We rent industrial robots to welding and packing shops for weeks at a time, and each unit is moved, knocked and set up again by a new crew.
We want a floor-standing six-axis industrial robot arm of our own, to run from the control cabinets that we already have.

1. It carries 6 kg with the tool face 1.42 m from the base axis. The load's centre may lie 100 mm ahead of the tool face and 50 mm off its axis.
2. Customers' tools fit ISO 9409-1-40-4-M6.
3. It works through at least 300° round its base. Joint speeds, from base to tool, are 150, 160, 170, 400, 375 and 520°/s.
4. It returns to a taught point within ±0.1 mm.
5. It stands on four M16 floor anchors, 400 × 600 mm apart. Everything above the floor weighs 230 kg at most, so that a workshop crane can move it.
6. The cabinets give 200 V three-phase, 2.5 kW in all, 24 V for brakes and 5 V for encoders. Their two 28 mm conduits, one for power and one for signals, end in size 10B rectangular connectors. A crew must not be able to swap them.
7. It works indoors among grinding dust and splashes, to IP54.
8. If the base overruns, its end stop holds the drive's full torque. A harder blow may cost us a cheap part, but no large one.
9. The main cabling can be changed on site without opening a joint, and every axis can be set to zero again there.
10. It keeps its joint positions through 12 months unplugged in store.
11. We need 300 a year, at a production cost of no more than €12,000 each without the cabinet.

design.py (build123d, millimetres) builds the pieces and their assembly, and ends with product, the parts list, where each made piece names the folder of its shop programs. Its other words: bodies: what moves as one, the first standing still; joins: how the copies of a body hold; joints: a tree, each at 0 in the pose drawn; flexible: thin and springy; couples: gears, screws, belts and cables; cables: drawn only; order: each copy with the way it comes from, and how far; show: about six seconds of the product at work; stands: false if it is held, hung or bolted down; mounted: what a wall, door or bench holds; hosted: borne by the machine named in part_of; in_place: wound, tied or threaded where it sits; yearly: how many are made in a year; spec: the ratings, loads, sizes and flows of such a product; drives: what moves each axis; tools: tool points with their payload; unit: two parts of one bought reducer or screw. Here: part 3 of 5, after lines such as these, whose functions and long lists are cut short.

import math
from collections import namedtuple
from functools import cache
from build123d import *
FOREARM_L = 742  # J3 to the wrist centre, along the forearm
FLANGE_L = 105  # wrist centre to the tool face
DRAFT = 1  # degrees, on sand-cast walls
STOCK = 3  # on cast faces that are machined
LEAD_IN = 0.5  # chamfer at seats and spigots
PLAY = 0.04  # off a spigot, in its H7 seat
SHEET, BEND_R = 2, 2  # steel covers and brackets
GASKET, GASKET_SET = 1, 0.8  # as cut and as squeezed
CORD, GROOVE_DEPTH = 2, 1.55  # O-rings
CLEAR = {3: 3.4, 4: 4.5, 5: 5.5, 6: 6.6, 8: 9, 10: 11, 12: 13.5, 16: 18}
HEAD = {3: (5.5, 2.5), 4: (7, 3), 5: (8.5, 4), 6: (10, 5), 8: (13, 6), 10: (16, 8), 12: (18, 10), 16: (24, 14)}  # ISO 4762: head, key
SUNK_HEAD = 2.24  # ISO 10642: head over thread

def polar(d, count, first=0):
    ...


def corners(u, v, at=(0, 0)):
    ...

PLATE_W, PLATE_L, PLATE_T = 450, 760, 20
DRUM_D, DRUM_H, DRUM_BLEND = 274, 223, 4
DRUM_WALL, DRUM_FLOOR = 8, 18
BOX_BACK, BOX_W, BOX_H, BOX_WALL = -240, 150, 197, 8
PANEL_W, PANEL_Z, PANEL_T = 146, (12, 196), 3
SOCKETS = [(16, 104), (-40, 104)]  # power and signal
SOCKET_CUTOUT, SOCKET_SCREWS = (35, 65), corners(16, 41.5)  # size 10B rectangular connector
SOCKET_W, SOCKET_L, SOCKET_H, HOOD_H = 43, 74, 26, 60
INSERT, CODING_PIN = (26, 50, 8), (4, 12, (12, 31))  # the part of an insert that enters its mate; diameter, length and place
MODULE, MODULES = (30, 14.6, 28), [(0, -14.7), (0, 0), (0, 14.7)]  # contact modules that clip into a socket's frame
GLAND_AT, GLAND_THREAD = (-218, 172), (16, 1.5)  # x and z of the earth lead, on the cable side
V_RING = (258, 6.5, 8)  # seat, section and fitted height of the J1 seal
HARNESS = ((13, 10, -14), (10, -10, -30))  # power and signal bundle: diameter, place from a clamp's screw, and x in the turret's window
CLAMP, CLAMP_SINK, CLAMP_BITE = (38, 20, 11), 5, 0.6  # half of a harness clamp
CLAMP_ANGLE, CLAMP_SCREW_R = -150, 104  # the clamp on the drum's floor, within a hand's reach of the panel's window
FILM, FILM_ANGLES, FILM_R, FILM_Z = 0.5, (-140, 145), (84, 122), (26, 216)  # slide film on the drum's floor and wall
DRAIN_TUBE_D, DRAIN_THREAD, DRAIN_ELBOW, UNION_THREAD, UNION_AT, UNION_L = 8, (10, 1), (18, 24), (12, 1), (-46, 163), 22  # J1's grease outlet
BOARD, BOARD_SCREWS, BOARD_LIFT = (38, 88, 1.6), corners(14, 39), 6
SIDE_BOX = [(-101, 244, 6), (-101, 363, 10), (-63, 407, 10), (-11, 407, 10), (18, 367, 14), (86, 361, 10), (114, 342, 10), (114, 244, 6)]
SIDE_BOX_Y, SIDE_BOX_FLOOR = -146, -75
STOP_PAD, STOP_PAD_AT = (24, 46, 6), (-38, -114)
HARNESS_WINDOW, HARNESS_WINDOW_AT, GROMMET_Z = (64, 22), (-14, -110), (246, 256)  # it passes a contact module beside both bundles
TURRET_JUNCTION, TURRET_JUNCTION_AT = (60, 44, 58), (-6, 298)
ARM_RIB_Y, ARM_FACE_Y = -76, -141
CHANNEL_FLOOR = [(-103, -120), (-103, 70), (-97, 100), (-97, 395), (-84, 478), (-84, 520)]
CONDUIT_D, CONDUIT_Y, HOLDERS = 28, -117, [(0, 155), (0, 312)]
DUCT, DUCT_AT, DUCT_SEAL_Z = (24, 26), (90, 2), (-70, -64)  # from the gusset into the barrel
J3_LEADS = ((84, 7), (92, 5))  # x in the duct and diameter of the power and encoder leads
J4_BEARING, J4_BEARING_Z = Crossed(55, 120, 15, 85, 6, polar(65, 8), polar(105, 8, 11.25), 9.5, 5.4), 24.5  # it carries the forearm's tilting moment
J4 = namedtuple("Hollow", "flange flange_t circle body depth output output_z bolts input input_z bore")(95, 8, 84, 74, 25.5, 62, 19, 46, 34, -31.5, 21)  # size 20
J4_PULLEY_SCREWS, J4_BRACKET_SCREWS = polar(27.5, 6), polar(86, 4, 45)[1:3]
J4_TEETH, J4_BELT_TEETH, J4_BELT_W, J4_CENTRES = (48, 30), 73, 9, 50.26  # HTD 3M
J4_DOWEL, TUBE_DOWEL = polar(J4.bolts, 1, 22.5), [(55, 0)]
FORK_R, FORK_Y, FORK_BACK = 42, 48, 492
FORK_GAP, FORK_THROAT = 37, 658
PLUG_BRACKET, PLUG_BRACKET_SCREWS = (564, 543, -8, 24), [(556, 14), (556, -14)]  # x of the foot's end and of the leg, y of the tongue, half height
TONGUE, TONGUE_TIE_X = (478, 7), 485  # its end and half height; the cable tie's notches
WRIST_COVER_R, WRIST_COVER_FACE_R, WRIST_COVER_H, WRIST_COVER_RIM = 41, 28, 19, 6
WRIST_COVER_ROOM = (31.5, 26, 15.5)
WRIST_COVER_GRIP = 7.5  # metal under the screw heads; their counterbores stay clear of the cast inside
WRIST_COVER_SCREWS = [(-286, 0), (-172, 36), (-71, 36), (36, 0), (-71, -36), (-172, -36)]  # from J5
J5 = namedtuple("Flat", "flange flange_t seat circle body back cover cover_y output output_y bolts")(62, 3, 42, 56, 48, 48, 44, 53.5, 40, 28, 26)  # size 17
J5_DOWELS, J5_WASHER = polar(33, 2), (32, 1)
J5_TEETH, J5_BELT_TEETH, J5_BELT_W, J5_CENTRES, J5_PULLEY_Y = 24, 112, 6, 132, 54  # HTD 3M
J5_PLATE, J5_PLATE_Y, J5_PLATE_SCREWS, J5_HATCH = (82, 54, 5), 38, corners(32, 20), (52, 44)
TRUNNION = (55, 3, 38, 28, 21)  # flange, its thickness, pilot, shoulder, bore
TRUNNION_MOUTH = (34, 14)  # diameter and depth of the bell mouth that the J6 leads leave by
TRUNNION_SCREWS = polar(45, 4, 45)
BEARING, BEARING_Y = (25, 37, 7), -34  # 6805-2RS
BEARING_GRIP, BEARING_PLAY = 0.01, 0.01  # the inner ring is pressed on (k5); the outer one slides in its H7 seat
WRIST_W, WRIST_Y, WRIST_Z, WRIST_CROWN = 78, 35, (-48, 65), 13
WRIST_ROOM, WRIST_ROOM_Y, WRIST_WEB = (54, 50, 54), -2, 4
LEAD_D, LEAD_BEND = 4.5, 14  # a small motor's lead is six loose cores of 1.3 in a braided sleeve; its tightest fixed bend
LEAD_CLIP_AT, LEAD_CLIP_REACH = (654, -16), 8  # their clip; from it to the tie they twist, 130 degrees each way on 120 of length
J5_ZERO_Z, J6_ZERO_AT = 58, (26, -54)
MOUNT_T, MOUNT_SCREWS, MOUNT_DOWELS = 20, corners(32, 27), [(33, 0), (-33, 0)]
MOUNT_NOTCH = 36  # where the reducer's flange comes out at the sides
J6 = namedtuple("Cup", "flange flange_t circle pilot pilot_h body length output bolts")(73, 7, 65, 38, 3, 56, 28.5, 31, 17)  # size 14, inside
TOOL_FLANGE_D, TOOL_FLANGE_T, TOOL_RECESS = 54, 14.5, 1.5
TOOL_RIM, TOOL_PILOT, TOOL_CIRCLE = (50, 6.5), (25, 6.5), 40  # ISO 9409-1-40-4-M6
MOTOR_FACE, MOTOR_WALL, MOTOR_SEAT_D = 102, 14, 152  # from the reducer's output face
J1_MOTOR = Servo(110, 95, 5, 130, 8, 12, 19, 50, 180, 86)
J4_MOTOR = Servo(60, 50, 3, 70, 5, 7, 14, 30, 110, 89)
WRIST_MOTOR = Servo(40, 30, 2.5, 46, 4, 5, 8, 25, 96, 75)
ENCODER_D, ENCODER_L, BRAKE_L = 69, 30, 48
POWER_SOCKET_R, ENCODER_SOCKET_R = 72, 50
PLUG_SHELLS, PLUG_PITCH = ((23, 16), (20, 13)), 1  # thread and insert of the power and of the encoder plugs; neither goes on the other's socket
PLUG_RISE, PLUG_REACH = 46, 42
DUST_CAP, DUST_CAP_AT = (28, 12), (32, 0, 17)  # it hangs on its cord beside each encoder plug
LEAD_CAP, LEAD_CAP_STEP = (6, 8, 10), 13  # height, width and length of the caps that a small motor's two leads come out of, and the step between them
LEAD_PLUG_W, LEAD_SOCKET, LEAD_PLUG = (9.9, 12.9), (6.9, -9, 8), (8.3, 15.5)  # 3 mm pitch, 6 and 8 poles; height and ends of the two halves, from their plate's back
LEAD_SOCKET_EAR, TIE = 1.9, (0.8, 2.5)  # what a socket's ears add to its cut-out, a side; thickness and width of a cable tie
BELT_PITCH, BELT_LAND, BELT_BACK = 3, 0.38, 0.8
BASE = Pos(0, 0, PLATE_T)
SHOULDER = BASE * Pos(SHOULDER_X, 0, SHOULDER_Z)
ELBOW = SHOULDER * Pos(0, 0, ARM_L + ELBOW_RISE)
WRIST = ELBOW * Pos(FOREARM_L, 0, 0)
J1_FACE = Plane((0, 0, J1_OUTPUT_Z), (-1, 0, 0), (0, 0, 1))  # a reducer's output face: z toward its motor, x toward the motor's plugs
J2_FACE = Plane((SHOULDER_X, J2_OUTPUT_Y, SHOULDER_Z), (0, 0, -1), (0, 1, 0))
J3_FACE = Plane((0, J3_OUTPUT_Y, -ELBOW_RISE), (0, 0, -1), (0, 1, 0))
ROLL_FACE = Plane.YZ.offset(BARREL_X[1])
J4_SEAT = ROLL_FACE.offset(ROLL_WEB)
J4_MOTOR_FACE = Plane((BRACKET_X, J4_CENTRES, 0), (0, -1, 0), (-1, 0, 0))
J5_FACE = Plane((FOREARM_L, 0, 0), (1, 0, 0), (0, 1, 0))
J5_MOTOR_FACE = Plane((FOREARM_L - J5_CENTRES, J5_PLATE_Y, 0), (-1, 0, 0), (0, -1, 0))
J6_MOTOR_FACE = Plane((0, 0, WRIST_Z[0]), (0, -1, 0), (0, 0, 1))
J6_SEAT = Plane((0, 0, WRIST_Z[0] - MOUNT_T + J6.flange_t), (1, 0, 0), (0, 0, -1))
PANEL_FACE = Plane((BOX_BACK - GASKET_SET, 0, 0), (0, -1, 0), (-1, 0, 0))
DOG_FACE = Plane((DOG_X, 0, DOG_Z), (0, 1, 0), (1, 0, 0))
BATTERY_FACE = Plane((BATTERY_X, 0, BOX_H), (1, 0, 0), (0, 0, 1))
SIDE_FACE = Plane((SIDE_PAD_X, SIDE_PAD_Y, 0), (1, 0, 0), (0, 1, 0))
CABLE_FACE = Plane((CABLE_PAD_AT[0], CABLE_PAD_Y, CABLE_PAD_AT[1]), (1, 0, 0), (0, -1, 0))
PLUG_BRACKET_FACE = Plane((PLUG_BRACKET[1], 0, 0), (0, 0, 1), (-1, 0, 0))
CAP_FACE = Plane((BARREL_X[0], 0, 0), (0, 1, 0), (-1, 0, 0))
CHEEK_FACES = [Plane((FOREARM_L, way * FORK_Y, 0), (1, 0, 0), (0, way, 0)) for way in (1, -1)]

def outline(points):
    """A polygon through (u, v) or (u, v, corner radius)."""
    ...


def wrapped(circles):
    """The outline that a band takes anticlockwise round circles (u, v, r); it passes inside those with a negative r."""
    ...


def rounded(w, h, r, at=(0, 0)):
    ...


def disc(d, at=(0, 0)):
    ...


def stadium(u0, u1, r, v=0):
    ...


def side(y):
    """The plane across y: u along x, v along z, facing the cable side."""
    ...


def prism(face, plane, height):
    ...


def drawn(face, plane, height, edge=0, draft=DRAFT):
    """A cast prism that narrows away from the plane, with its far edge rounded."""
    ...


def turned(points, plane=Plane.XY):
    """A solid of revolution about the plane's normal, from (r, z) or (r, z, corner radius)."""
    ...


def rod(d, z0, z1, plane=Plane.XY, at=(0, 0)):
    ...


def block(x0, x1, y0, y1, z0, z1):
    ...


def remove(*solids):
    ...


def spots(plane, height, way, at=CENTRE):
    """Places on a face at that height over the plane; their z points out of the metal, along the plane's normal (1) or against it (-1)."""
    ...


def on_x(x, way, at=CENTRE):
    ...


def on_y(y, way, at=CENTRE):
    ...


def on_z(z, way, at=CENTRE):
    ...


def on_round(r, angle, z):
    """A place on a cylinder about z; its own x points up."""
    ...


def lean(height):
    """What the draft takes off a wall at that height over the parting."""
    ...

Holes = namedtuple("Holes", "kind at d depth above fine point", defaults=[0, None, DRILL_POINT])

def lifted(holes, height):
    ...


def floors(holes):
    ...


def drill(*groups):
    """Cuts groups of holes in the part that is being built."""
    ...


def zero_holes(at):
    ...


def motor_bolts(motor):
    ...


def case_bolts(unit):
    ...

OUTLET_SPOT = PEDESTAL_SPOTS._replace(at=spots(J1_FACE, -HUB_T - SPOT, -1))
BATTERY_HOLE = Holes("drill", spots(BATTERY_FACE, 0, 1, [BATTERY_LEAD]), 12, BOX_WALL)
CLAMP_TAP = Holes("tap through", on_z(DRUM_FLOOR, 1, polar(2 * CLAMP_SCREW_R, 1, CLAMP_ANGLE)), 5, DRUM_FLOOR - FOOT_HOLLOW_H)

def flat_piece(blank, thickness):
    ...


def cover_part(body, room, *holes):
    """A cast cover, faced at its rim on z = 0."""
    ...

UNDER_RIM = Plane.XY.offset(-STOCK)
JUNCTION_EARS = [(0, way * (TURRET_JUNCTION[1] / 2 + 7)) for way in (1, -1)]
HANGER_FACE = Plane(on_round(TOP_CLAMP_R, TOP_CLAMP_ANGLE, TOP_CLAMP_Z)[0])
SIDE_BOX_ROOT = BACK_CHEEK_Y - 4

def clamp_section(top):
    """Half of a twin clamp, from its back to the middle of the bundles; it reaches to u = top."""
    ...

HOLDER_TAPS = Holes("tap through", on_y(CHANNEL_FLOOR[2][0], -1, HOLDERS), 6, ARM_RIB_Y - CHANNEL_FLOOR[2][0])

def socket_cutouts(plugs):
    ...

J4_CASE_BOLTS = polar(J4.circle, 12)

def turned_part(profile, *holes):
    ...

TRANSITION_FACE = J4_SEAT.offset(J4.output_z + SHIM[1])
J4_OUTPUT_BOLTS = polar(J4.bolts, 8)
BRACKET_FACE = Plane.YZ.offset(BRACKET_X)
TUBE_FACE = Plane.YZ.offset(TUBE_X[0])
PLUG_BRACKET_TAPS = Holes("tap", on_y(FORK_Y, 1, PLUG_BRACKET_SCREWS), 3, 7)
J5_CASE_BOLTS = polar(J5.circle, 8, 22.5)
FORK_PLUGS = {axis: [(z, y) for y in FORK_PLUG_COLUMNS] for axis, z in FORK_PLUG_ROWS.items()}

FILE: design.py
def tongue_outline(tie_u, end_u, root_u):
    """Notched for the cable tie; u runs along it."""
    half, neck, way = TONGUE[1], LEAD_D, math.copysign(TIE[1] / 2 + 0.5, root_u - end_u)
    edge = [(root_u, half, 0), (tie_u + way, half, 0.5), (tie_u + way, neck, 0.4), (tie_u - way, neck, 0.4), (tie_u - way, half, 0.5), (end_u, half, 2)]
    return outline(edge + [(u, -v, r) for u, v, r in edge[::-1]])


def make_plug_bracket():
    """Its foot lies on the belt-side cheek, its leg carries the sockets of the J5 and J6 motors, and the forearm's leads are tied to its tongue."""
    end, leg, tongue, half = PLUG_BRACKET
    inner, outer = BEND_R, BEND_R + SHEET
    middle = leg - SHEET / 2
    foot = outline([(end, FORK_Y, 0), (leg, FORK_Y, inner), (leg, tongue + inner, 0), (leg - SHEET, tongue + inner, 0), (leg - SHEET, FORK_Y + SHEET, outer), (end, FORK_Y + SHEET, 0)])
    with BuildPart() as bracket:
        extrude(foot, half, both=True)
        add(Solid.revolve(side(tongue + inner) * rounded(SHEET, 2 * TONGUE[1], 0, (middle, 0)), 90, Axis((leg - outer, tongue + inner, 0), (0, 0, -1))))
        add(prism(tongue_outline(TONGUE_TIE_X, TONGUE[0], leg - outer), side(tongue), SHEET))
        remove(*(prism(cutout, PLUG_BRACKET_FACE, SHEET) for cutout in socket_cutouts(FORK_PLUGS)))
        drill(Holes("drill", lifted(PLUG_BRACKET_TAPS, SHEET), CLEAR[3], SHEET))
    return bracket.part


COVER_SPAN = (FORK_BACK - FOREARM_L, 0)
WRIST_COVER_HOLES = Holes("drill", on_z(0, -1, WRIST_COVER_SCREWS), CLEAR[4], WRIST_COVER_GRIP)
WRIST_COVER_SINKS = Holes("flat", on_z(WRIST_COVER_H, 1, WRIST_COVER_SCREWS), 8, WRIST_COVER_H - WRIST_COVER_GRIP)


def wrist_cover_body():
    with BuildPart() as body:
        add(drawn(stadium(*COVER_SPAN, WRIST_COVER_R), UNDER_RIM, STOCK + WRIST_COVER_RIM))
        rise = WRIST_COVER_H - WRIST_COVER_RIM
        extrude(body.faces().sort_by(Axis.Z)[-1], rise, taper=math.degrees(math.atan2(WRIST_COVER_R - WRIST_COVER_FACE_R, rise)))
        fillet(body.faces().sort_by(Axis.Z)[-1].edges(), 3)
    return body.part


def wrist_cover_room():
    wide, narrow, depth = WRIST_COVER_ROOM
    with BuildPart() as room:
        add(drawn(stadium(*COVER_SPAN, wide), UNDER_RIM, STOCK + 5))
        extrude(room.faces().sort_by(Axis.Z)[-1], depth - 5, taper=math.degrees(math.atan2(wide - narrow, depth - 5)))
        fillet(room.faces().sort_by(Axis.Z)[-1].edges(), 3)
    return room.part


def make_wrist_cover():
    return cover_part(wrist_cover_body(), wrist_cover_room(), WRIST_COVER_HOLES, WRIST_COVER_SINKS)


def wrist_gasket_blank():
    with BuildSketch() as blank:
        add(stadium(*COVER_SPAN, WRIST_COVER_R))
        remove(stadium(*COVER_SPAN, WRIST_COVER_ROOM[0]), *(disc(CLEAR[4], p) for p in WRIST_COVER_SCREWS))
    return blank.face()


def make_wrist_gasket():
    return flat_piece(wrist_gasket_blank(), GASKET)


J5_MOTOR_BOLTS = [(-u, v) for u, v in motor_bolts(WRIST_MOTOR)]
J5_MOTOR_TAPS = Holes("tap through", on_z(0, -1, J5_MOTOR_BOLTS), 4, J5_PLATE[2])


def motor_plate_blank():
    with BuildSketch() as blank:
        add(rounded(*J5_PLATE[:2], 5))
        remove(disc(WRIST_MOTOR.pilot + 0.3), *(stadium(u - 1.5, u + 1.5, 2.5, v) for u, v in J5_PLATE_SCREWS))
    return blank.face()


def make_j5_motor_plate():
    with BuildPart() as plate:
        extrude(motor_plate_blank(), J5_PLATE[2], dir=(0, 0, 1))
        drill(J5_MOTOR_TAPS)
    return plate.part


TRUNNION_HOLES = Holes("sunk", on_z(TRUNNION[1], 1, TRUNNION_SCREWS), 3, TRUNNION[1])
JOURNAL = (-FORK_Y - BEARING_Y, -FORK_Y - BEARING_Y - BEARING[2])  # z of the bearing's two faces
JOURNAL_R = (BEARING[0] + BEARING_GRIP) / 2
TRUNNION_OUTSIDE = [(JOURNAL_R - LEAD_IN, JOURNAL[1]), (JOURNAL_R, JOURNAL[1] + LEAD_IN), (JOURNAL_R, JOURNAL[0]), (TRUNNION[3] / 2, JOURNAL[0]), (TRUNNION[3] / 2, FORK_GAP - FORK_Y),
                    (TRUNNION[2] / 2 - PLAY / 2 - LEAD_IN, FORK_GAP - FORK_Y), (TRUNNION[2] / 2 - PLAY / 2, FORK_GAP - FORK_Y + LEAD_IN), (TRUNNION[2] / 2 - PLAY / 2, 0), (TRUNNION[0] / 2, 0), (TRUNNION[0] / 2, TRUNNION[1])]
MOUTH_FLARE = (TRUNNION_MOUTH[0] - TRUNNION[4]) / 2
MOUTH_R = (TRUNNION_MOUTH[1] ** 2 + MOUTH_FLARE**2) / (2 * MOUTH_FLARE)  # it runs into the bore without an edge
TRUNNION_INSIDE = [(TRUNNION_MOUTH[0] / 2, TRUNNION[1]), (TRUNNION[4] / 2, TRUNNION[1] - TRUNNION_MOUTH[1]), (TRUNNION[4] / 2, JOURNAL[1] + LEAD_IN), (TRUNNION[4] / 2 + LEAD_IN, JOURNAL[1])]


def make_trunnion():
    """The sockets of the J6 motor's leads pass its bore one after the other."""
    mouth, throat, *bore = TRUNNION_INSIDE
    with BuildPart() as trunnion:
        with BuildSketch(Plane.XZ):
            with BuildLine():
                Polyline(throat, *bore, *TRUNNION_OUTSIDE, mouth)
                RadiusArc(mouth, throat, -MOUTH_R)
            make_face()
        revolve(axis=Axis.Z)
        drill(TRUNNION_HOLES)
    return trunnion.part


J5_OUTPUT_BOLTS = polar(J5.bolts, 8, 22.5)
WRIST_MOUTH = Holes("flat", on_y(WRIST_Y, 1), J5.body + 3, WRIST_Y - J5.output_y - 2)
WRIST_SEAT = Holes("seat", on_y(J5.output_y + 2, 1), J5.output, 2)
WRIST_HOLES = Holes("drill", on_y(J5.output_y, 1, J5_OUTPUT_BOLTS), CLEAR[3], WRIST_WEB + 1)
WRIST_OUTPUT_PINS = Holes("ream", on_y(J5.output_y, 1, J5_DOWELS), 4, WRIST_WEB + 2)
WRIST_SPOT = Holes("flat", on_y(J5.output_y - WRIST_WEB - 1, -1), J5_WASHER[0] + 0.5, 1)  # inside, under the washer of the output screws
WRIST_BEARING_SEAT = Holes("seat", on_y(BEARING_Y, -1), BEARING[1] + BEARING_PLAY, BEARING[2] + 1, 1)
MOUNT_TAPS = Holes("tap", on_z(WRIST_Z[0], -1, MOUNT_SCREWS), 4, 13)
WRIST_PIN, WRIST_SLOT = (Holes(kind, on_z(WRIST_Z[0], -1, [at]), 4, 7) for kind, at in zip(("ream", "slot"), MOUNT_DOWELS))
WRIST_ZERO = zero_holes(on_y(lean(J5_ZERO_Z - WRIST_Z[0] + STOCK) - WRIST_Y, -1, [(0, J5_ZERO_Z)]))


@cache
def wrist_body_body():
    low, top = WRIST_Z
    crown = ((WRIST_W / 2) ** 2 + WRIST_CROWN**2) / (2 * WRIST_CROWN)
    with BuildPart() as body:
        add(drawn(rounded(WRIST_W, 2 * WRIST_Y, 5), Plane.XY.offset(low - STOCK), top - low + STOCK + 1))
        add(prism(disc(2 * crown, (0, top - crown)), side(50), 100).fuse(block(-50, 50, -50, 50, -60, top - 30)), mode=Mode.INTERSECT)
        fillet(body.faces().sort_by(Axis.Z)[-1].edges(), 3)
    return body.part


def wrist_body_room():
    room = prism(rounded(*WRIST_ROOM[:2], 4, (0, WRIST_ROOM_Y)), Plane.XY.offset(WRIST_Z[0] - STOCK), WRIST_ROOM[2] - WRIST_Z[0] + STOCK)
    return room.fillet(3, room.faces().sort_by(Axis.Z)[-1].edges())


def make_wrist_body():
    with BuildPart() as wrist:
        add(wrist_body_body())
        remove(wrist_body_room())
        split(bisect_by=Plane.XY.offset(WRIST_Z[0]))
        drill(WRIST_MOUTH, WRIST_BEARING_SEAT, WRIST_SPOT)
        drill(WRIST_SEAT, WRIST_HOLES, WRIST_OUTPUT_PINS, MOUNT_TAPS, WRIST_PIN, WRIST_SLOT, WRIST_ZERO)
    return wrist.part


def output_washer_blank():
    with BuildSketch() as blank:
        add(disc(J5_WASHER[0]))
        remove(*(disc(CLEAR[3], p) for p in J5_OUTPUT_BOLTS))
    return blank.face()

def make_output_washer():
    """Spreads the pull of the J5 output screws over the casting."""
    return flat_piece(output_washer_blank(), J5_WASHER[1])


J6_CASE_BOLTS = polar(J6.circle, 8, 22.5)
MOUNT_Z = WRIST_Z[0] - MOUNT_T
MOUNT_PILOT = Holes("seat", spots(J6_MOTOR_FACE, 0, 1), WRIST_MOTOR.pilot, MOUNT_T)
MOUNT_MOTOR_TAPS = Holes("tap", spots(J6_MOTOR_FACE, 0, 1, motor_bolts(WRIST_MOTOR)), 4, 9)
MOUNT_ROOM = Holes("flat", on_z(MOUNT_Z, -1), J6.flange + 0.5, J6.flange_t)
MOUNT_SEAT = Holes("seat", spots(J6_SEAT, 0, 1), J6.pilot, J6.pilot_h + 0.5)
MOUNT_CASE_TAPS = Holes("tap through", spots(J6_SEAT, 0, 1, J6_CASE_BOLTS), 4, MOUNT_T - J6.flange_t)
MOUNT_ZERO = zero_holes(on_y(WRIST_Y - 0.5, 1, [J6_ZERO_AT]))
MOUNT_HOLES = Holes("drill", on_z(MOUNT_Z, -1, MOUNT_SCREWS), CLEAR[4], MOUNT_T)
MOUNT_PINS = Holes("ream", on_z(WRIST_Z[0], 1, MOUNT_DOWELS), 4, 7)


def mount_outline():
    return rounded(WRIST_W - 1, 2 * WRIST_Y - 1, 5)


def make_j6_mount():
    with BuildPart() as mount:
        add(prism(mount_outline(), Plane.XY.offset(MOUNT_Z), MOUNT_T))
        drill(MOUNT_ROOM)
        remove(prism(rounded(MOUNT_NOTCH, J6.flange, 0), J6_SEAT, MOUNT_T))
        drill(MOUNT_PILOT, MOUNT_MOTOR_TAPS, MOUNT_SEAT, MOUNT_CASE_TAPS, MOUNT_HOLES, MOUNT_PINS, MOUNT_ZERO)
    return mount.part


J6_OUTPUT_BOLTS, J6_DOWEL = polar(J6.bolts, 6), [(0, 12)]
TOOL_TAPS = Holes("tap", on_z(0, 1, polar(TOOL_CIRCLE, 4, 45)), 6, 9)
TOOL_PIN = Holes("ream", on_z(0, 1, [(TOOL_CIRCLE / 2, 0)]), 6, 7)
TOOL_FLOOR = TOOL_FLANGE_T - TOOL_RECESS
TOOL_SINKS = Holes("flat", on_z(-TOOL_PILOT[1], 1, J6_OUTPUT_BOLTS), 6, 3.2)
TOOL_HOLES = Holes("drill", floors(TOOL_SINKS), CLEAR[3], TOOL_FLOOR - TOOL_PILOT[1] - TOOL_SINKS.depth)
TOOL_ZERO = zero_holes(on_round(TOOL_FLANGE_D / 2, -90, -(TOOL_RIM[1] + TOOL_FLANGE_T) / 2))
TOOL_CLOCK = Holes("slot", [Plane((*at, -TOOL_FLOOR), at, (0, 0, -1)).location for at in J6_DOWEL], 3, 4)
TOOL_BACK = [(0, -TOOL_FLOOR), (J6.output / 2, -TOOL_FLOOR), (J6.output / 2, LEAD_IN - TOOL_FLANGE_T), (J6.output / 2 + LEAD_IN, -TOOL_FLANGE_T)]
TOOL_OUTSIDE = [(TOOL_FLANGE_D / 2, -TOOL_FLANGE_T), (TOOL_FLANGE_D / 2, -TOOL_RIM[1] - LEAD_IN), (TOOL_FLANGE_D / 2 - LEAD_IN, -TOOL_RIM[1]), (TOOL_RIM[0] / 2 - 0.01, -TOOL_RIM[1]), (TOOL_RIM[0] / 2 - 0.01, -LEAD_IN), (TOOL_RIM[0] / 2 - 0.01 - LEAD_IN, 0)]
TOOL_FRONT = [(TOOL_PILOT[0] / 2 + LEAD_IN, 0), (TOOL_PILOT[0] / 2, -LEAD_IN), (TOOL_PILOT[0] / 2, -TOOL_PILOT[1]), (0, -TOOL_PILOT[1])]


def make_tool_flange():
    return turned_part(TOOL_BACK + TOOL_OUTSIDE + TOOL_FRONT, TOOL_TAPS, TOOL_PIN, TOOL_SINKS, TOOL_HOLES, TOOL_CLOCK, TOOL_ZERO)


# ================================================================ Bought units
def cycloid_case(unit):
    """The fixed case of a two-stage cycloidal reducer; z runs from the output face toward the motor."""
    bore, body, flange, groove = unit.output / 2 + 0.05, (unit.body - PLAY) / 2, unit.flange / 2, unit.seat + 7
    profile = [(bore, unit.nose), (body - 1, unit.nose), (body, unit.nose + 1), (body, unit.front), (flange, unit.front), (flange, unit.seat), (body, unit.seat), (body, groove - 1.4), (body - GROOVE_DEPTH, groove - 1.4),
               (body - GROOVE_DEPTH, groove + 1.4), (body, groove + 1.4), (body, unit.length - 1), (body - 1, unit.length), (bore, unit.length)]
    return turned_part(profile, Holes("drill", on_z(unit.front, -1, case_bolts(unit)), CLEAR[unit.screw], unit.seat - unit.front))


OUTPUT_RING = 28  # bore of the O-ring that keeps the grease from the output screws


def output_taps(unit):
    return Holes("tap", on_z(0, -1, unit.bolts), unit.bolt, 1.75 * unit.bolt)


def cycloid_output(unit):
    r, end = (unit.output - PLAY) / 2, unit.length + 5
    groove = OUTPUT_RING / 2
    profile = [(11, 0), (groove, 0), (groove, GROOVE_DEPTH), (groove + 2.8, GROOVE_DEPTH), (groove + 2.8, 0), (r - LEAD_IN, 0), (r, LEAD_IN), (r, end), (16, end), (16, 44), (11, 44)]
    return turned_part(profile, output_taps(unit), Holes("ream", on_z(0, -1, unit.dowels), 8, 11))


GEAR_TIP = 8
KEY, J4_KEY, WRIST_KEY = (6, 2.5, 32), (5, 2, 20), (3, 1.2, 12)  # DIN 6885: width, height over the shaft, length


def make_input_gear():
    """The reducer's pinion, on a sleeve that is keyed to the motor's shaft."""
    shaft, floor, top = J1_MOTOR.shaft / 2, MOTOR_FACE - J1_MOTOR.shaft_l, MOTOR_FACE - J1_MOTOR.pilot_h - 2
    with BuildPart() as gear:
        add(turned([(3.3, GEAR_TIP), (10, GEAR_TIP), (10, 45), (15, 45), (15, top), (shaft + 0.01, top), (shaft + 0.01, floor), (3.3, floor)]))
        remove(block(0, shaft + KEY[1] + 0.3, -KEY[0] / 2 - 0.01, KEY[0] / 2 + 0.01, floor + 1, top + 1))
    return gear.part


def rotor_profile(motor, gap=0):
    """Shaft, magnets, brake disc and encoder disc, from the flange face back."""
    r, end, magnets = motor.shaft / 2 + gap / 20, motor.length, 0.27 * motor.frame + gap
    steps = [(0.12, r), (0.55, magnets), (0.66, r), (0.69, magnets), (0.86, r), (0.88, 0.2 * motor.frame + gap), (0.91, r)]
    points, z = [], -motor.shaft_l
    for k, (share, radius) in enumerate(steps):
        to = share * end + (gap if k % 2 or k == len(steps) - 1 else -gap) / 4
        points += [(radius, z), (radius, to)]
        z = to
    return [(0, -motor.shaft_l), *points, (0, z)]


def shaft_tap(motor):
    return Holes("tap", on_z(-motor.shaft_l, -1), *{110: (6, 14), 60: (5, 10), 40: (3, 8)}[motor.frame])


def servo_rotor(motor, key):
    with BuildPart() as rotor:
        add(turned(rotor_profile(motor)))
        add(block(0, motor.shaft / 2 + key[1], -key[0] / 2, key[0] / 2, 3 - motor.shaft_l, 3 - motor.shaft_l + key[2]))
        drill(shaft_tap(motor))
    return rotor.part


def motor_sockets(motor):
    """Power and encoder sockets of a 110-frame motor; each one's x is the way that its plug's cable leaves."""
    return [Plane((r, 0, z), (0, -1, 0), (1, 0, 0)).location for r, z in ((POWER_SOCKET_R, motor.socket), (ENCODER_SOCKET_R, motor.length - ENCODER_L / 2))]


def lead_caps(motor):
    """The power and the encoder cap of a 40- or 60-frame motor; each one's z is the way that its lead leaves, toward the flange on the 40 frame."""
    h, w, _ = LEAD_CAP
    return [Plane((motor.frame / 2 + (h - 1) / 2, v, z), (1, 0, 0), (0, 0, -1 if motor.frame == 40 else 1)).location for v, z in ((-w / 2, motor.socket), (w / 2, motor.socket + LEAD_CAP_STEP))]


def servo_case(motor):
    half, relief = motor.frame / 2, HEAD[motor.screw][0] + 3
    large = motor.frame > 100
    stator_end = motor.length - (ENCODER_L + BRAKE_L if large else 0.2 * motor.length)
    with BuildPart() as case:
        add(prism(rounded(motor.frame, motor.frame, motor.frame / 12), Plane.XY, motor.flange_t))
        add(rod(motor.pilot - PLAY, -motor.pilot_h, 1))
        with BuildSketch(Plane.XY.offset(motor.flange_t)):
            add(rounded(motor.frame - 1, motor.frame - 1, 1))
            remove(*(rounded(2 * relief, 2 * relief, relief / 2, p) for p in corners(*[motor_bolts(motor)[0][0] + relief / 2] * 2)))
            if large:
                with PolarLocations(half, 4):
                    with GridLocations(1, 12, 1, 5):
                        Rectangle(5, 4, mode=Mode.SUBTRACT)  # cooling grooves
        extrude(amount=(stator_end if large else motor.length) - motor.flange_t)
        if large:
            back = motor.length - ENCODER_L
            add(turned([(0, stator_end), (half - 1, stator_end), (half - 1, back, 4), (ENCODER_D / 2, back), (ENCODER_D / 2 - 1, motor.length, 3), (0, motor.length)]))
            add(prism(rounded(ENCODER_SOCKET_R, 34, 2, (ENCODER_SOCKET_R / 2, 0)), Plane.XY.offset(back - 1), ENCODER_L + 0.5))
            add(prism(rounded(36, 36, 3, (0, motor.socket)), Plane.YZ.offset(half - 10), POWER_SOCKET_R - half + 10))
            for (thread_d, insert), place in zip(PLUG_SHELLS, motor_sockets(motor)):
                add(rod(thread_d, -1, 10).moved(place))
                remove(rod(insert + 0.2, 2, 11).moved(place))
            add([rod(8, back - 1, back + 4, at=p) for p in polar(84, 4, 45)])
            remove(turned([(motor.pilot / 2 + 2, -1), (motor.pilot / 2 + 4.8, -1), (motor.pilot / 2 + 4.8, GROOVE_DEPTH), (motor.pilot / 2 + 2, GROOVE_DEPTH)]))  # for the O-ring
        else:
            h, w, length = LEAD_CAP
            add([prism(rounded(h + 1, w, 0.5, (-0.5, 0)), Plane.XY.offset(-length / 2), length).moved(place) for place in lead_caps(motor)])
        remove(turned(rotor_profile(motor, 1)))
        drill(Holes("drill", on_z(0, -1, motor_bolts(motor)), CLEAR[motor.screw], motor.flange_t))
    return case.part


def motor_plug(thread_d, insert):
    """A right-angle round plug: ribbed coupling nut, elbow and saddle clamp."""
    bend = 14
    with BuildPart() as plug:
        with BuildSketch():
            Circle(14.5)
            with PolarLocations(14.9, 16):
                Circle(1.2, mode=Mode.SUBTRACT)
        extrude(amount=16)
        add([rod(24, 16, PLUG_RISE - bend), rod(27, 20, 24), rod(27, 27, 31)])
        add(Solid.revolve(Plane.XY.offset(PLUG_RISE - bend) * disc(24), 90, Axis((bend, 0, PLUG_RISE - bend), (0, 1, 0))))
        outlet = Plane((0, 0, PLUG_RISE), (0, 1, 0), (1, 0, 0))
        add([rod(24, bend, PLUG_REACH - 8, outlet), rod(27, bend + 4, bend + 12, outlet), prism(rounded(13, 32, 3), outlet.offset(PLUG_REACH - 9), 9)])
        remove(rod(thread_d, -1, 10.5))
        add(rod(insert, 2.5, 11))
    return plug.part


def make_dust_cap():
    """For the encoder's socket while its plug is off."""
    d, h = DUST_CAP
    return turned_part([(0, 0), (d / 2, 0, 1.5), (d / 2, h), (PLUG_SHELLS[1][0] / 2, h), (PLUG_SHELLS[1][0] / 2, 2), (0, 2)])


def lead_socket(w):
    """The half of a wire-to-wire plug that has the pins. It is pushed through its plate from z < 0 until its two ears snap."""
    h, back, nose = LEAD_SOCKET
    u, ear = w / 2, w / 2 + LEAD_SOCKET_EAR - 0.1
    arm = [(u, nose), (ear, nose - 1), (ear + 0.6, SHEET + 0.1), (ear, SHEET + 0.1), (ear, 0), (ear + 1.2, 0), (ear + 1.2, -1.2), (ear - 0.8, -1.2), (ear - 0.8, nose - 2), (u, nose - 2)]
    with BuildPart() as socket:
        add(block(-u, u, -h / 2, h / 2, back, nose))
        extrude([Plane.XZ * outline([(way * x, z) for x, z in arm]) for way in (1, -1)], 2, both=True)
        remove(block(0.8 - u, u - 0.8, 0.8 - h / 2, h / 2 - 0.8, 1, nose), block(-2, 2, h / 2 - 0.5, h, 4.4, 6))  # for the plug's nose and its latch
    return socket.part


def lead_plug(w):
    """The half that has the sleeves, with its thumb latch."""
    (h, _, nose), (top, end) = LEAD_SOCKET, LEAD_PLUG
    latch = [(top / 2, 11.5), (top / 2, 10), (top / 2 + 0.5, 10), (top / 2 + 0.5, 5.9), (h / 2 - 0.45, 5.9), (h / 2 - 0.45, 5.4), (top / 2 + 1.4, 4.5), (top / 2 + 2, end), (top / 2 + 1, end), (top / 2 + 0.8, 11.5)]
    with BuildPart() as plug:
        add([block(-w / 2, w / 2, -top / 2, top / 2, nose, end), block(0.85 - w / 2, w / 2 - 0.85, 0.85 - h / 2, h / 2 - 0.85, 1.2, nose)])
        extrude(Plane.YZ * outline(latch), 1.7, both=True)
    return plug.part


def cable_tie(loop):
    """Drawn tight round a section [(u, v, radius), ...], with its head over the last corner."""
    u, v, r = loop[-1]
    with BuildPart() as tie:
        with BuildSketch():
            add(wrapped([(*centre, radius + TIE[0]) for *centre, radius in loop]))
            add(rounded(4, 4, 0.5, (u, v + r + 2)))
            remove(wrapped(loop))
        extrude(amount=TIE[1] / 2, both=True)
    return tie.part


def make_motor_tie():
    """Round the J6 motor's case, whose corners are cut away, and its two leads."""
    r = 0.5
    far, near = WRIST_MOTOR.frame / 2 - 0.5 - r / 2, motor_bolts(WRIST_MOTOR)[0][0] - (HEAD[WRIST_MOTOR.screw][0] + 3) / 2 - r / 2
    half = [(lead_caps(WRIST_MOTOR)[0].position.X, LEAD_CAP[1] / 2, LEAD_D / 2), (far, near, r), (near, far, r), (-near, far, r), (-far, near, r)]
    loop = half + [(u, -v, radius) for u, v, radius in half[::-1]]
    return cable_tie(loop[3:] + loop[:3])


def make_bracket_tie():
    """Round the tongue, which lies under v = 0, and the four leads on it."""
    r = LEAD_D / 2
    return cable_tie([(-r, 3 * r, r), (0.1 - LEAD_D, 0.1 - SHEET, 0.15), (LEAD_D - 0.1, 0.1 - SHEET, 0.15), (r, 3 * r, r)])


LEAD_CLIP_FOOT, LEAD_CLIP_LANES = 2.5, (2.2, 6.7)


def make_lead_clip():
    """A nylon saddle that presses the two J6 leads, one on the other, to the fork's cheek; its screw is at the origin."""
    u, r, top = LEAD_CLIP_REACH, LEAD_D / 2, LEAD_CLIP_LANES[1]
    with BuildPart() as clip:
        with BuildSketch(Plane.XZ):
            add(outline([(-4, 0), (u + r + 1.5, 0), (u + r + 1.5, top + r + 1.5, 3), (u - r - 1.5, top + r + 1.5, 3), (u - r - 1.5, LEAD_CLIP_FOOT), (-4, LEAD_CLIP_FOOT)]))
            remove(wrapped([(u, -r, r), (u, top, r)]))
        extrude(amount=4, both=True)
        drill(Holes("drill", on_z(LEAD_CLIP_FOOT, 1), CLEAR[3], LEAD_CLIP_FOOT))
    return clip.part


J4_BEARING_SINKS = Holes("flat", on_z(J4_BEARING.width, 1, J4_BEARING.outer), J4_BEARING.head, J4_BEARING.sink)
J4_BEARING_TAPS = Holes("tap through", on_z(J4_BEARING.width, 1, J4_BEARING.inner), 5, J4_BEARING.width)


def crossed_ring(d, way, *holes):
    """A ring of the crossed roller bearing, from its fitting diameter to the V of the rollers; way is 1 for the outer ring."""
    r, track, width, v = d / 2, J4_BEARING.pitch / 2 + way * 0.03, J4_BEARING.width, J4_BEARING.roller / math.sqrt(2)
    return turned_part([(r - way * LEAD_IN, 0), (r, LEAD_IN), (r, width - LEAD_IN), (r - way * LEAD_IN, width), (track, width), (track, width / 2 + v), (track + v, width / 2), (track, width / 2 - v), (track, 0)], *holes)


J4_OUTPUT_TAPS = Holes("tap", on_z(J4.output_z, 1, J4_OUTPUT_BOLTS), 4, 7)
J4_INPUT_TAPS = Holes("tap", on_z(J4.input_z, -1, J4_PULLEY_SCREWS), 3, 4.5)


def make_j4_housing():
    body, flange, output, shaft = (J4.body - PLAY) / 2, J4.flange / 2, J4.output / 2 + 0.03, J4.input / 2 + 0.03
    profile = [(shaft, -J4.depth), (body - LEAD_IN, -J4.depth), (body, LEAD_IN - J4.depth), (body, 0), (flange, 0), (flange, J4.flange_t), (body, J4.flange_t), (body, 16), (output, 16), (output, 5), (shaft, 5)]
    return turned_part(profile, Holes("drill", on_z(J4.flange_t, 1, J4_CASE_BOLTS), CLEAR[3], J4.flange_t))


def make_j4_output():
    r = (J4.output - PLAY) / 2
    return turned_part([(13.05, 5.02), (r, 5.02), (r, J4.output_z), (13.05, J4.output_z)], J4_OUTPUT_TAPS, Holes("ream", on_z(J4.output_z, 1, J4_DOWEL), 4, 7))


def make_j4_input():
    r, bore = (J4.input - PLAY) / 2, J4.bore / 2
    return turned_part([(bore, J4.input_z), (r, J4.input_z), (r, 4.98), (13, 4.98), (13, J4.output_z - 1), (bore, J4.output_z - 1)], J4_INPUT_TAPS)


J5_OUTPUT_TAPS = Holes("tap", on_z(J5.output_y, -1, J5_OUTPUT_BOLTS), 3, 7)


def make_j5_housing():
    body, flange, top, output = (J5.body - PLAY) / 2, J5.flange / 2, J5.seat + J5.flange_t, J5.output / 2 + 0.03
    profile = [(output, J5.output_y + 3), (body - LEAD_IN, J5.output_y + 3), (body, J5.output_y + 3 + LEAD_IN), (body, J5.seat), (flange, J5.seat), (flange, top), (body, top), (body, J5.back),
               (J5.cover / 2, J5.back), (J5.cover / 2, J5.cover_y), (4.03, J5.cover_y), (4.03, 45), (output, 45)]
    return turned_part(profile, Holes("drill", on_z(top, 1, J5_CASE_BOLTS), CLEAR[3], J5.flange_t))


def make_j5_output():
    r = (J5.output - PLAY) / 2
    return turned_part([(0, J5.output_y), (r, J5.output_y), (r, 44.9), (18.5, 44.9), (18.5, 38), (0, 38)], J5_OUTPUT_TAPS, Holes("ream", on_z(J5.output_y, -1, J5_DOWELS), 4, 7))


def make_j5_input():
    w, h, _ = WRIST_KEY
    end = J5_PLATE_Y + WRIST_MOTOR.shaft_l
    with BuildPart() as shaft:
        add(turned([(0, 38.1), (18.4, 38.1), (18.4, 44.9), (4, 44.9), (4, end), (0, end)]))
        add(block(0, 4 + h, -w / 2, w / 2, J5_PULLEY_Y + 0.5, end - 0.5))
    return shaft.part


J6_OUTPUT_Z = FLANGE_L - TOOL_FLOOR + J6_SEAT.origin.Z
J6_OUTPUT_TAPS = Holes("tap", on_z(J6_OUTPUT_Z, 1, J6_OUTPUT_BOLTS), 3, 7)
J6_SHAFT_END = WRIST_MOTOR.shaft_l - MOUNT_T + J6.flange_t


def make_j6_housing():
    pilot, flange, body, bore = (J6.pilot - PLAY) / 2, J6.flange / 2, J6.body / 2, J6.output / 2 + 0.03
    profile = [(17.53, -J6.pilot_h), (pilot - LEAD_IN, -J6.pilot_h), (pilot, LEAD_IN - J6.pilot_h), (pilot, 0), (flange, 0), (flange, J6.flange_t), (body, J6.flange_t), (body, J6.length - LEAD_IN), (body - LEAD_IN, J6.length),
               (bore, J6.length), (bore, 20), (17.53, 20)]
    return turned_part(profile, Holes("drill", on_z(J6.flange_t, 1, J6_CASE_BOLTS), CLEAR[4], J6.flange_t))


def make_j6_output():
    r = (J6.output - PLAY) / 2
    return turned_part([(16.5, 1), (17.5, 1), (17.5, 19.95), (r, 19.95), (r, J6_OUTPUT_Z), (0, J6_OUTPUT_Z), (0, 18), (16.5, 18)], J6_OUTPUT_TAPS, Holes("ream", on_z(J6_OUTPUT_Z, 1, J6_DOWEL), 3, 5))


def make_j6_wave_generator():
    end = J6_SHAFT_END
    with BuildPart() as cam:
        add(turned([(4.01, -10), (8, -10), (8, 2), (16.4, 2), (16.4, end + 2), (CLEAR[3] / 2, end + 2), (CLEAR[3] / 2, end), (4.01, end)]))
        remove(block(-WRIST_KEY[0] / 2 - 0.01, WRIST_KEY[0] / 2 + 0.01, 0, 4 + WRIST_KEY[1] + 0.2, -11, end - 1))
    return cam.part


def pitch_r(teeth):
    return teeth * BELT_PITCH / math.tau


def belt_point(teeth, centres, s, h):
    """The point s along the loop from the top of the first pulley, and h outside the pitch line."""
    r1, r2 = map(pitch_r, teeth)
    a = math.asin((r1 - r2) / centres)
    run, wrap = centres * math.cos(a), r2 * (math.pi - 2 * a)
    if s < run:
        return (r1 + h) * math.sin(a) + s * math.cos(a), (r1 + h) * math.cos(a) - s * math.sin(a)
    if s < run + wrap:
        t = math.pi / 2 - a - (s - run) / r2
        return centres + (r2 + h) * math.cos(t), (r2 + h) * math.sin(t)
    if (s := s - run - wrap) < run:
        return centres + (r2 + h) * math.sin(a) - s * math.cos(a), -(r2 + h) * math.cos(a) - s * math.sin(a)
    t = a - math.pi / 2 - (s - run) / r1
    return (r1 + h) * math.cos(t), (r1 + h) * math.sin(t)


def belt(teeth, centres, count, width):
    tooth = [(-0.9, 0), (-0.4, 1.05), (0.4, 1.05), (0.9, 0)]
    inside = [belt_point(teeth, centres, (k + 0.5) * BELT_PITCH + u, -BELT_LAND - h) for k in range(count) for u, h in tooth]
    back = wrapped([(0, 0, pitch_r(teeth[0]) + BELT_BACK), (centres, 0, pitch_r(teeth[1]) + BELT_BACK)])
    with BuildPart() as loop:
        extrude(Face(back.outer_wire(), [Wire.make_polygon(inside)]), width / 2, dir=(0, 0, 1), both=True)
    return loop.part


def groove_angle(teeth, centres, count, which):
    """Where a tooth of the belt lies in that pulley."""
    u, v = belt_point(teeth, centres, (round(centres / BELT_PITCH) + 3.5 if which else count - 3.5) * BELT_PITCH, 0)
    return math.degrees(math.atan2(v, u - which * centres))


def pulley(teeth, width, bore, hub, hub_l, first, key=None, tap=None):
    """A flanged HTD 3M pulley; the hub's end lies on z = 0, its set screw along x and its keyway along y."""
    r, flange_t = pitch_r(teeth) - BELT_LAND, 0.8
    with BuildPart() as wheel:
        with BuildSketch(Plane.XY.offset(hub_l + flange_t)):
            Circle(r)
            with PolarLocations(r - 0.2, teeth, first):
                Circle(1.05, mode=Mode.SUBTRACT)
        extrude(amount=width + 1)
        add([rod(2 * r + 4, z, z + flange_t) for z in (hub_l, hub_l + flange_t + width + 1)])
        if hub_l:
            add(rod(hub, 0, hub_l))
        if key:
            drill(tap)
            remove(block(-key[0] / 2 - 0.01, key[0] / 2 + 0.01, 0, bore / 2 + key[1] + 0.2, -1, 40))
        remove(rod(bore + 0.02, -1, 40))
    return wheel.part


def set_screw_tap(bore, d, z):
    return Holes("tap through", on_x(d / 2, 1, [(0, z)]), 3, (d - bore) / 2 + 0.5)


J4_LOOP, J5_LOOP = (J4_TEETH, J4_CENTRES, J4_BELT_TEETH), ((J5_TEETH, J5_TEETH), J5_CENTRES, J5_BELT_TEETH)
J4_HUB, J5_HUB = (J4_MOTOR.shaft, 24, 7), (WRIST_MOTOR.shaft, 0, 0)  # bore, hub and its length
J4_PULLEY_L, J4_PULLEY_RECESS, J5_PULLEY_L = J4_BELT_W + 2.6, 3, J5_BELT_W + 2.6
J4_SET_TAP, J5_SET_TAP = set_screw_tap(*J4_HUB[:2], J4_HUB[2] / 2), set_screw_tap(J5_HUB[0], 2 * (pitch_r(J5_TEETH) - BELT_LAND), J5_PULLEY_L / 2)


def make_j4_pulley():
    with BuildPart() as wheel:
        add(pulley(J4_TEETH[0], J4_BELT_W, J4.bore, 0, 0, groove_angle(*J4_LOOP, 0)))
        drill(Holes("seat", on_z(J4_PULLEY_L, 1), J4.input, J4_PULLEY_RECESS), Holes("drill", on_z(0, -1, J4_PULLEY_SCREWS), CLEAR[3], J4_PULLEY_L))
    return wheel.part


SOCKET_HOLES = Holes("drill", on_z(6, 1, SOCKET_SCREWS), CLEAR[4], 6)


def mating_face(z, way):
    """Where socket and hood meet: the insert that stands out toward way, and the socket's coding pin."""
    d, length, (u, v) = CODING_PIN
    return prism(rounded(*INSERT[:2], 2), Plane.XY.offset(z), way * INSERT[2]), rod(d, z, z + length, at=(way * u, v))


def make_connector_socket(way):
    """way is 1 for the power socket, which has pins, and -1 for the signal socket, which has sleeves; neither takes the other's hood."""
    insert, pin = mating_face(SOCKET_H, way)
    with BuildPart() as socket:
        extrude(rounded(SOCKET_W, 93, 4), SOCKET_HOLES.depth)
        extrude(rounded(SOCKET_W, SOCKET_L, 5), SOCKET_H)
        add([prism(rounded(SOCKET_CUTOUT[0] - 1, SOCKET_CUTOUT[1] - 1, 3), Plane.XY, -10), pin])
        add(insert, mode=Mode.ADD if way > 0 else Mode.SUBTRACT)
        remove(prism(rounded(MODULE[0] + 0.1, MODULES[-1][1] - MODULES[0][1] + MODULE[1] + 0.1, 0), Plane.XY.offset(-10), MODULE[2] - 4))
        drill(SOCKET_HOLES)
    return socket.part


def make_contact_module():
    """It is crimped to the loom on the bench, and clips into the back of a socket."""
    return flat_piece(rounded(*MODULE[:2], 1), MODULE[2])


def make_socket_gasket():
    with BuildSketch() as blank:
        add(rounded(SOCKET_W, 93, 4))
        remove(rounded(*SOCKET_CUTOUT, 3), *(disc(CLEAR[4], p) for p in SOCKET_SCREWS))
    return flat_piece(blank.face(), GASKET)


def make_connector_hood(way):
    """Grey die-cast hood, from its rim on z = 0 to the boss for the conduit."""
    insert, pin = mating_face(0, way)
    with BuildPart() as hood:
        extrude(rounded(SOCKET_W, SOCKET_L + 2, 5), HOOD_H - 18)
        loft([hood.faces().sort_by(Axis.Z)[-1], Plane.XY.offset(HOOD_H) * rounded(SOCKET_W - 3, SOCKET_L - 22, 5)], ruled=True)
        add(rod(36, HOOD_H - 1, HOOD_H + 8))
        add(insert, mode=Mode.SUBTRACT if way > 0 else Mode.ADD)
        remove(pin)
        drill(Holes("tap", on_z(HOOD_H + 8, 1), 25, 11))
    return hood.part


def make_connector_latch():
    """A stirrup over one end of the hood: two hooked side plates and a grip."""
    w, end = SOCKET_W / 2, SOCKET_L / 2 + 1
    plate = outline([(8, 12, 5), (24, 10, 4), (end + 9, 26, 3), (end + 9, 42, 3), (20, 38, 3), (6, 40, 4), (6, 30, 2), (16, 28, 2), (16, 22, 2), (8, 22, 2)])
    with BuildPart() as latch:
        add([prism(plate, Plane.YZ.offset(way * w), way * 1.5) for way in (1, -1)])
        add(prism(rounded(9, 16, 3, (end + 5, 35)), Plane.YZ.offset(-w - 2.5), 2 * w + 5))
        add([rod(7, way * (w + 1), way * (w + 3.5), Plane.YZ, at) for way in (1, -1) for at in ((15, 16), (11, 35))])
    return latch.part


FITTING_L = 33


def make_conduit_fitting():
    """Straight fitting for corrugated conduit, M25 x 1.5."""
    with BuildPart() as fitting:
        with BuildSketch():
            RegularPolygon(15.5, 6, major_radius=False)
        extrude(amount=8)
        add([rod(25, -9, 0), turned([(0, 8), (17.5, 8), (17.5, FITTING_L - 4), (16, FITTING_L), (0, FITTING_L)])])
        remove(rod(19, -10, 12), rod(CONDUIT_D + 0.5, 12, FITTING_L + 1))
        with PolarLocations(17.5, 4, 45):
            with Locations((0, 0, 20)):
                Box(2, 7, 6, mode=Mode.SUBTRACT)
    return fitting.part


HOLDER_H = CHANNEL_FLOOR[2][0] - CONDUIT_Y


def make_conduit_holder():
    """A nylon clip that the conduit snaps into."""
    with BuildPart() as holder:
        with BuildSketch(Plane.XZ) as clip:
            add(rounded(34, HOLDER_H + 7, 2, (0, (HOLDER_H + 7) / 2)))
            remove(disc(CONDUIT_D + 0.4, (0, HOLDER_H)))
        extrude(amount=8, both=True)
        drill(Holes("drill", on_z(2, 1), CLEAR[6], 2), Holes("flat", on_z(2, 1), 11, 0.01, 12))
    return holder.part


def make_harness_clamp():
    """Half of a twin clamp, with its back on z = 0; the screw draws two halves shut on the bundles."""
    length, width, h = CLAMP
    with BuildPart() as clamp:
        extrude(Plane.XZ * clamp_section(length / 2), width / 2, both=True)
        drill(Holes("drill", on_z(0, -1), CLEAR[5], h), Holes("flat", on_z(0, -1), 9.5, CLAMP_SINK))
    return clamp.part


def make_harness_grommet():
    """A slit rubber block that closes the turret's window round both bundles, drawn as fitted."""
    low, high = GROMMET_Z
    with BuildPart() as grommet:
        add(prism(rounded(HARNESS_WINDOW[0] + 1, HARNESS_WINDOW[1] + 1, 10.5, HARNESS_WINDOW_AT), Plane.XY.offset(low), high - low))
        remove(*(rod(d, low, high, at=(x, HARNESS_WINDOW_AT[1])) for d, _, x in HARNESS))
    return grommet.part


def make_wall_liner():
    """A length of slide film, stuck round the inside of the drum."""
    wall = [(DRUM_D / 2 - DRUM_WALL - lean(z - DRUM_FLOOR), z) for z in FILM_Z]
    with BuildPart() as liner:
        revolve(Rot(0, 0, -FILM_ANGLES[1]) * (Plane.XZ * outline(wall + [(r - FILM, z) for r, z in wall[::-1]])), Axis.Z, 2 * FILM_ANGLES[1])
    return liner.part


def make_v_ring():
    """It is stretched 4 % on to the drum, and drawn so; its lip bears on the turret's ring."""
    seat, section, h = V_RING
    return turned_part([(seat / 2 + u, z) for u, z in ((-0.2, 0), (5, 0), (5, 4), (1.5, 4.5), (section, h - 0.7), (section - 0.4, h + 0.3), (-0.2, 5))])


def make_outlet_elbow():
    """A swivelling push-in elbow; its tube leaves along x."""
    h, reach = DRAIN_ELBOW
    with BuildPart() as elbow:
        add([rod(DRAIN_THREAD[0], -7, 0), hexagon(14, 0, 5), rod(13, 5, h + 7), rod(12, 0, reach, Plane.YZ, (0, h))])
        remove(rod(6, -8, h + 4), rod(5, 0, reach, Plane.YZ, (0, h)), rod(DRAIN_TUBE_D + 0.2, 8, reach + 1, Plane.YZ, (0, h)))
    return elbow.part


UNION_HEAD = 8
UNION_TAP = Holes("tap through", on_z(UNION_HEAD, 1), 6, UNION_HEAD)


def make_outlet_union():
    """A bulkhead union: the tube is pushed in behind the panel, and the plug is screwed in from outside."""
    with BuildPart() as union:
        add([hexagon(17, 0, UNION_HEAD), rod(UNION_THREAD[0], -UNION_L, 0)])
        remove(rod(DRAIN_TUBE_D + 0.2, -UNION_L - 1, -6), rod(5, -7, 1))
        drill(UNION_TAP)
    return union.part


def make_lead_grommet():
    """A ribbed rubber plug in the battery lead's hole, with its collar on z = 0."""
    r = BATTERY_HOLE.d / 2
    ribs = [p for z in (-1.5, -4.5) for p in ((r, z), (r + 0.4, z - 0.2), (r, z - 1.8))]
    return turned_part([(1.5, 1.5), (r + 2, 1.5), (r + 2, 0), (r, 0), *ribs, (r - 0.5, -BOX_WALL), (1.5, -BOX_WALL)])


DUCT_WAY = (0, 0.5, -1)  # the slant of the J3 leads


def make_duct_seal():
    """A slit pad of cellular rubber round the J3 leads, drawn as fitted."""
    low, high = DUCT_SEAL_Z
    with BuildPart() as seal:
        add(prism(rounded(DUCT[0] + 1, DUCT[1] + 1, 5, DUCT_AT), Plane.XY.offset(low), high - low))
        remove(*(rod(d + 0.2, -12, 6, Plane((x, DUCT_AT[1], low), z_dir=DUCT_WAY)) for x, d in J3_LEADS))
    return seal.part


LEAD_TIE_H = 14


def make_lead_tie():
    """A stick-on mount with its cable tie; the loop's axis is x."""
    with BuildPart() as tie:
        extrude(rounded(28, 28, 3), 4)
        add(rod(21, -2.4, 2.4, Plane.YZ, (0, LEAD_TIE_H)))
        remove(rod(18, -3, 3, Plane.YZ, (0, LEAD_TIE_H)))
    return tie.part


def make_earth_tag():
    with BuildPart() as tag:
        extrude(wrapped([(0, 0, 5), (0, -13, 2.5)]), 1, dir=(0, 0, 1))
        add(rod(5, 8, 16, Plane.XZ, (0, 3)))
        drill(Holes("drill", on_z(1, 1), 5.3, 1))
    return tag.part


CONDUIT_PORT = Plane((TURRET_JUNCTION[0] / 2, 6, 43), (0, 0, 1), (1, 0.7, 0)).offset(10)
CONDUIT_PORT_TAP = Holes("tap", spots(CONDUIT_PORT, 0, 1), 25, 11)


def make_turret_junction():
    """The potted branch of the loom, with two ears and the conduit's port; the cores run through it unbroken."""
    w, h, depth = TURRET_JUNCTION
    with BuildPart() as part:
        extrude(rounded(w, h, 3), depth)
        extrude(rounded(10, 2 * JUNCTION_EARS[0][1] + 10, 3), 3)
        add(rod(36, -22, 0, CONDUIT_PORT))
        drill(CONDUIT_PORT_TAP, Holes("drill", on_z(3, 1, JUNCTION_EARS), CLEAR[4], 3))
    return part.part


def make_gland():
    with BuildPart() as gland:
        with BuildSketch():
            RegularPolygon(10, 6, major_radius=False)
        extrude(amount=5)
        add([rod(GLAND_THREAD[0], -8, 0), turned([(0, 5), (10, 5), (10, 20, 4), (0, 20)])])
        remove(rod(10.2, -9, 21))
    return gland.part


def make_grease_nipple():
    with BuildPart() as nipple:
        with BuildSketch():
            RegularPolygon(3.5, 6, major_radius=False)
        extrude(amount=3)
        add(turned([(0, -5.5), (3, -5.5), (3, 1), (2.4, 3), (2.4, 6), (3.25, 7.5), (2.2, 10.5), (0, 10.5)]))
    return nipple.part


def hexagon(across, z0, z1):
    return prism(outline(polar(across / math.cos(math.pi / 6), 6)), Plane.XY.offset(z0), z1 - z0)


@cache
def make_screw(standard, d, length):
    head, key = HEAD[d]
    with BuildPart() as screw:
        if standard == "ISO4026":
            add(rod(d, -length, 0))
            remove(hexagon(d / 2, -d / 3, 1))
        elif standard == "ISO7380":
            r, h, key = {3: (2.85, 1.65, 2), 5: (4.75, 2.75, 3), 6: (5.25, 3.3, 4)}[d]
            add(turned([(0, -length), (d / 2, -length), (d / 2, 0), (r, 0), (r, 0.2 * h), (0.8 * r, 0.7 * h), (0.45 * r, h), (0, h)]))
            remove(hexagon(key, h / 3, h + 1))
        elif standard == "ISO10642":
            r = SUNK_HEAD * d / 2
            add(turned([(0, -length), (d / 2, -length), (d / 2, d / 2 - r), (r, 0), (0, 0)]))
            remove(hexagon(key - 0.5, -0.4 * d, 1))
        elif standard == "ISO4017":
            h, corner = 0.625 * d, head / math.sqrt(3) + 0.1
            add(hexagon(head, 0, h) & turned([(0, 0), (corner, 0), (corner, h - 1.5), (0.48 * head, h), (0, h)]))
            add(rod(d, -length, 0))
        else:
            add(turned([(0, -length), (d / 2, -length), (d / 2, 0), (head / 2, 0), (head / 2, 0.9 * d), (0.45 * head, d), (0, d)]))
            remove(hexagon(key, 0.45 * d, d + 1))
    return screw.part


def make_lock_nut():
    """ISO 10511 M4."""
    with BuildPart() as nut:
        add([hexagon(7, 0, 3.2), turned([(0, 3.2), (3.3, 3.2), (2.8, 5), (0, 5)])])
        remove(rod(4, -1, 6))
    return nut.part

def make_union_nut():
    """ISO 4035 M12 x 1."""
    with BuildPart() as nut:
        add(hexagon(18, 0, 6))
        remove(rod(UNION_THREAD[0], -1, 7))
    return nut.part


@cache
def make_dowel(d, length):
    return turned_part([(0, 0), (0.4 * d, 0), (d / 2, d / 10), (d / 2, length - d / 10), (0.4 * d, length), (0, length)])


@cache
def make_ring(bore, outside, width):
    return turned_part([(bore / 2, 0), (outside / 2, 0), (outside / 2, width), (bore / 2, width)])


@cache
def make_o_ring(bore):
    with BuildPart() as ring:
        Torus((bore + CORD) / 2, CORD / 2)
    return ring.part


def make_anchor():
    """The stud of a floor anchor, with its washer and nut."""
    with BuildPart() as anchor:
        add([rod(16, -PLATE_T, 26), rod(30, 0, 3), hexagon(24, 3, 17)])
    return anchor.part


def make_standoff():
    with BuildPart() as standoff:
        add([rod(3, -6, 0), hexagon(5.5, 0, BOARD_LIFT)])
        remove(rod(3, 1, BOARD_LIFT + 1))
    return standoff.part


# ================================================================ Places
def within(frame, places):
    frame = frame.location if isinstance(frame, Plane) else frame
    return [frame * place for place in places]


J1_AT, J2_AT, J3_AT = BASE * J1_FACE.location, BASE * J2_FACE.location, ELBOW * J3_FACE.location
J1_MOTOR_AT, J2_MOTOR_AT, J3_MOTOR_AT = (at * Pos(0, 0, MOTOR_FACE) for at in (J1_AT, J2_AT, J3_AT))
J4_AT, J4_MOTOR_AT = ELBOW * J4_SEAT.location, ELBOW * J4_MOTOR_FACE.location
J5_AT, J5_MOTOR_AT = ELBOW * J5_FACE.location, ELBOW * J5_MOTOR_FACE.location
J6_AT, J6_MOTOR_AT = WRIST * J6_SEAT.location, WRIST * J6_MOTOR_FACE.location
PANEL_AT = BASE * Plane(PANEL_FACE.origin, (0, -1, 0), (-1, 0, 0)).location
SOCKETS_AT = [PANEL_AT * Pos(*at, PANEL_T + GASKET_SET) for at in SOCKETS]
HOODS_AT = [at * Pos(0, 0, SOCKET_H) for at in SOCKETS_AT]
BATTERY_AT = BASE * BATTERY_FACE.location
DOG_AT = BASE * DOG_FACE.location
CLAMPS_AT = [BASE * CLAMP_TAP.at[0] * Rot(0, 0, CLAMP_ANGLE), BASE * HANGER_FACE.location]
OUTLET_AT, UNION_PLACE = BASE * floors(OUTLET_SPOT)[0], PANEL_AT * Pos(*UNION_AT, PANEL_T)
STOP_PAD_PLACE = BASE * Pos(STOP_PAD_AT[0], SIDE_BOX_ROOT, SIDE_BOX[2][1]) * Rot(DRAFT, 0, 0) * Pos(0, STOP_PAD_AT[1] - SIDE_BOX_ROOT)
TURRET_COVER_AT = BASE * side(SIDE_BOX_Y).location
TURRET_JUNCTION_PLACE = BASE * on_y(SIDE_BOX_FLOOR, -1, [TURRET_JUNCTION_AT])[0]
ARM_COVER_AT = SHOULDER * side(ARM_FACE_Y).location
HOLDERS_AT = within(SHOULDER, HOLDER_TAPS.at)
ROLL_AT, TRANSITION_AT, TUBE_AT, BRACKET_AT = (ELBOW * face.location for face in (ROLL_FACE, TRANSITION_FACE, TUBE_FACE, BRACKET_FACE))
CAP_AT, CABLE_AT, SIDE_AT = (ELBOW * face.location for face in (CAP_FACE, CABLE_FACE, SIDE_FACE))
CHEEKS_AT = [ELBOW * face.location for face in CHEEK_FACES]
ON_GASKET = Pos(0, 0, GASKET_SET)
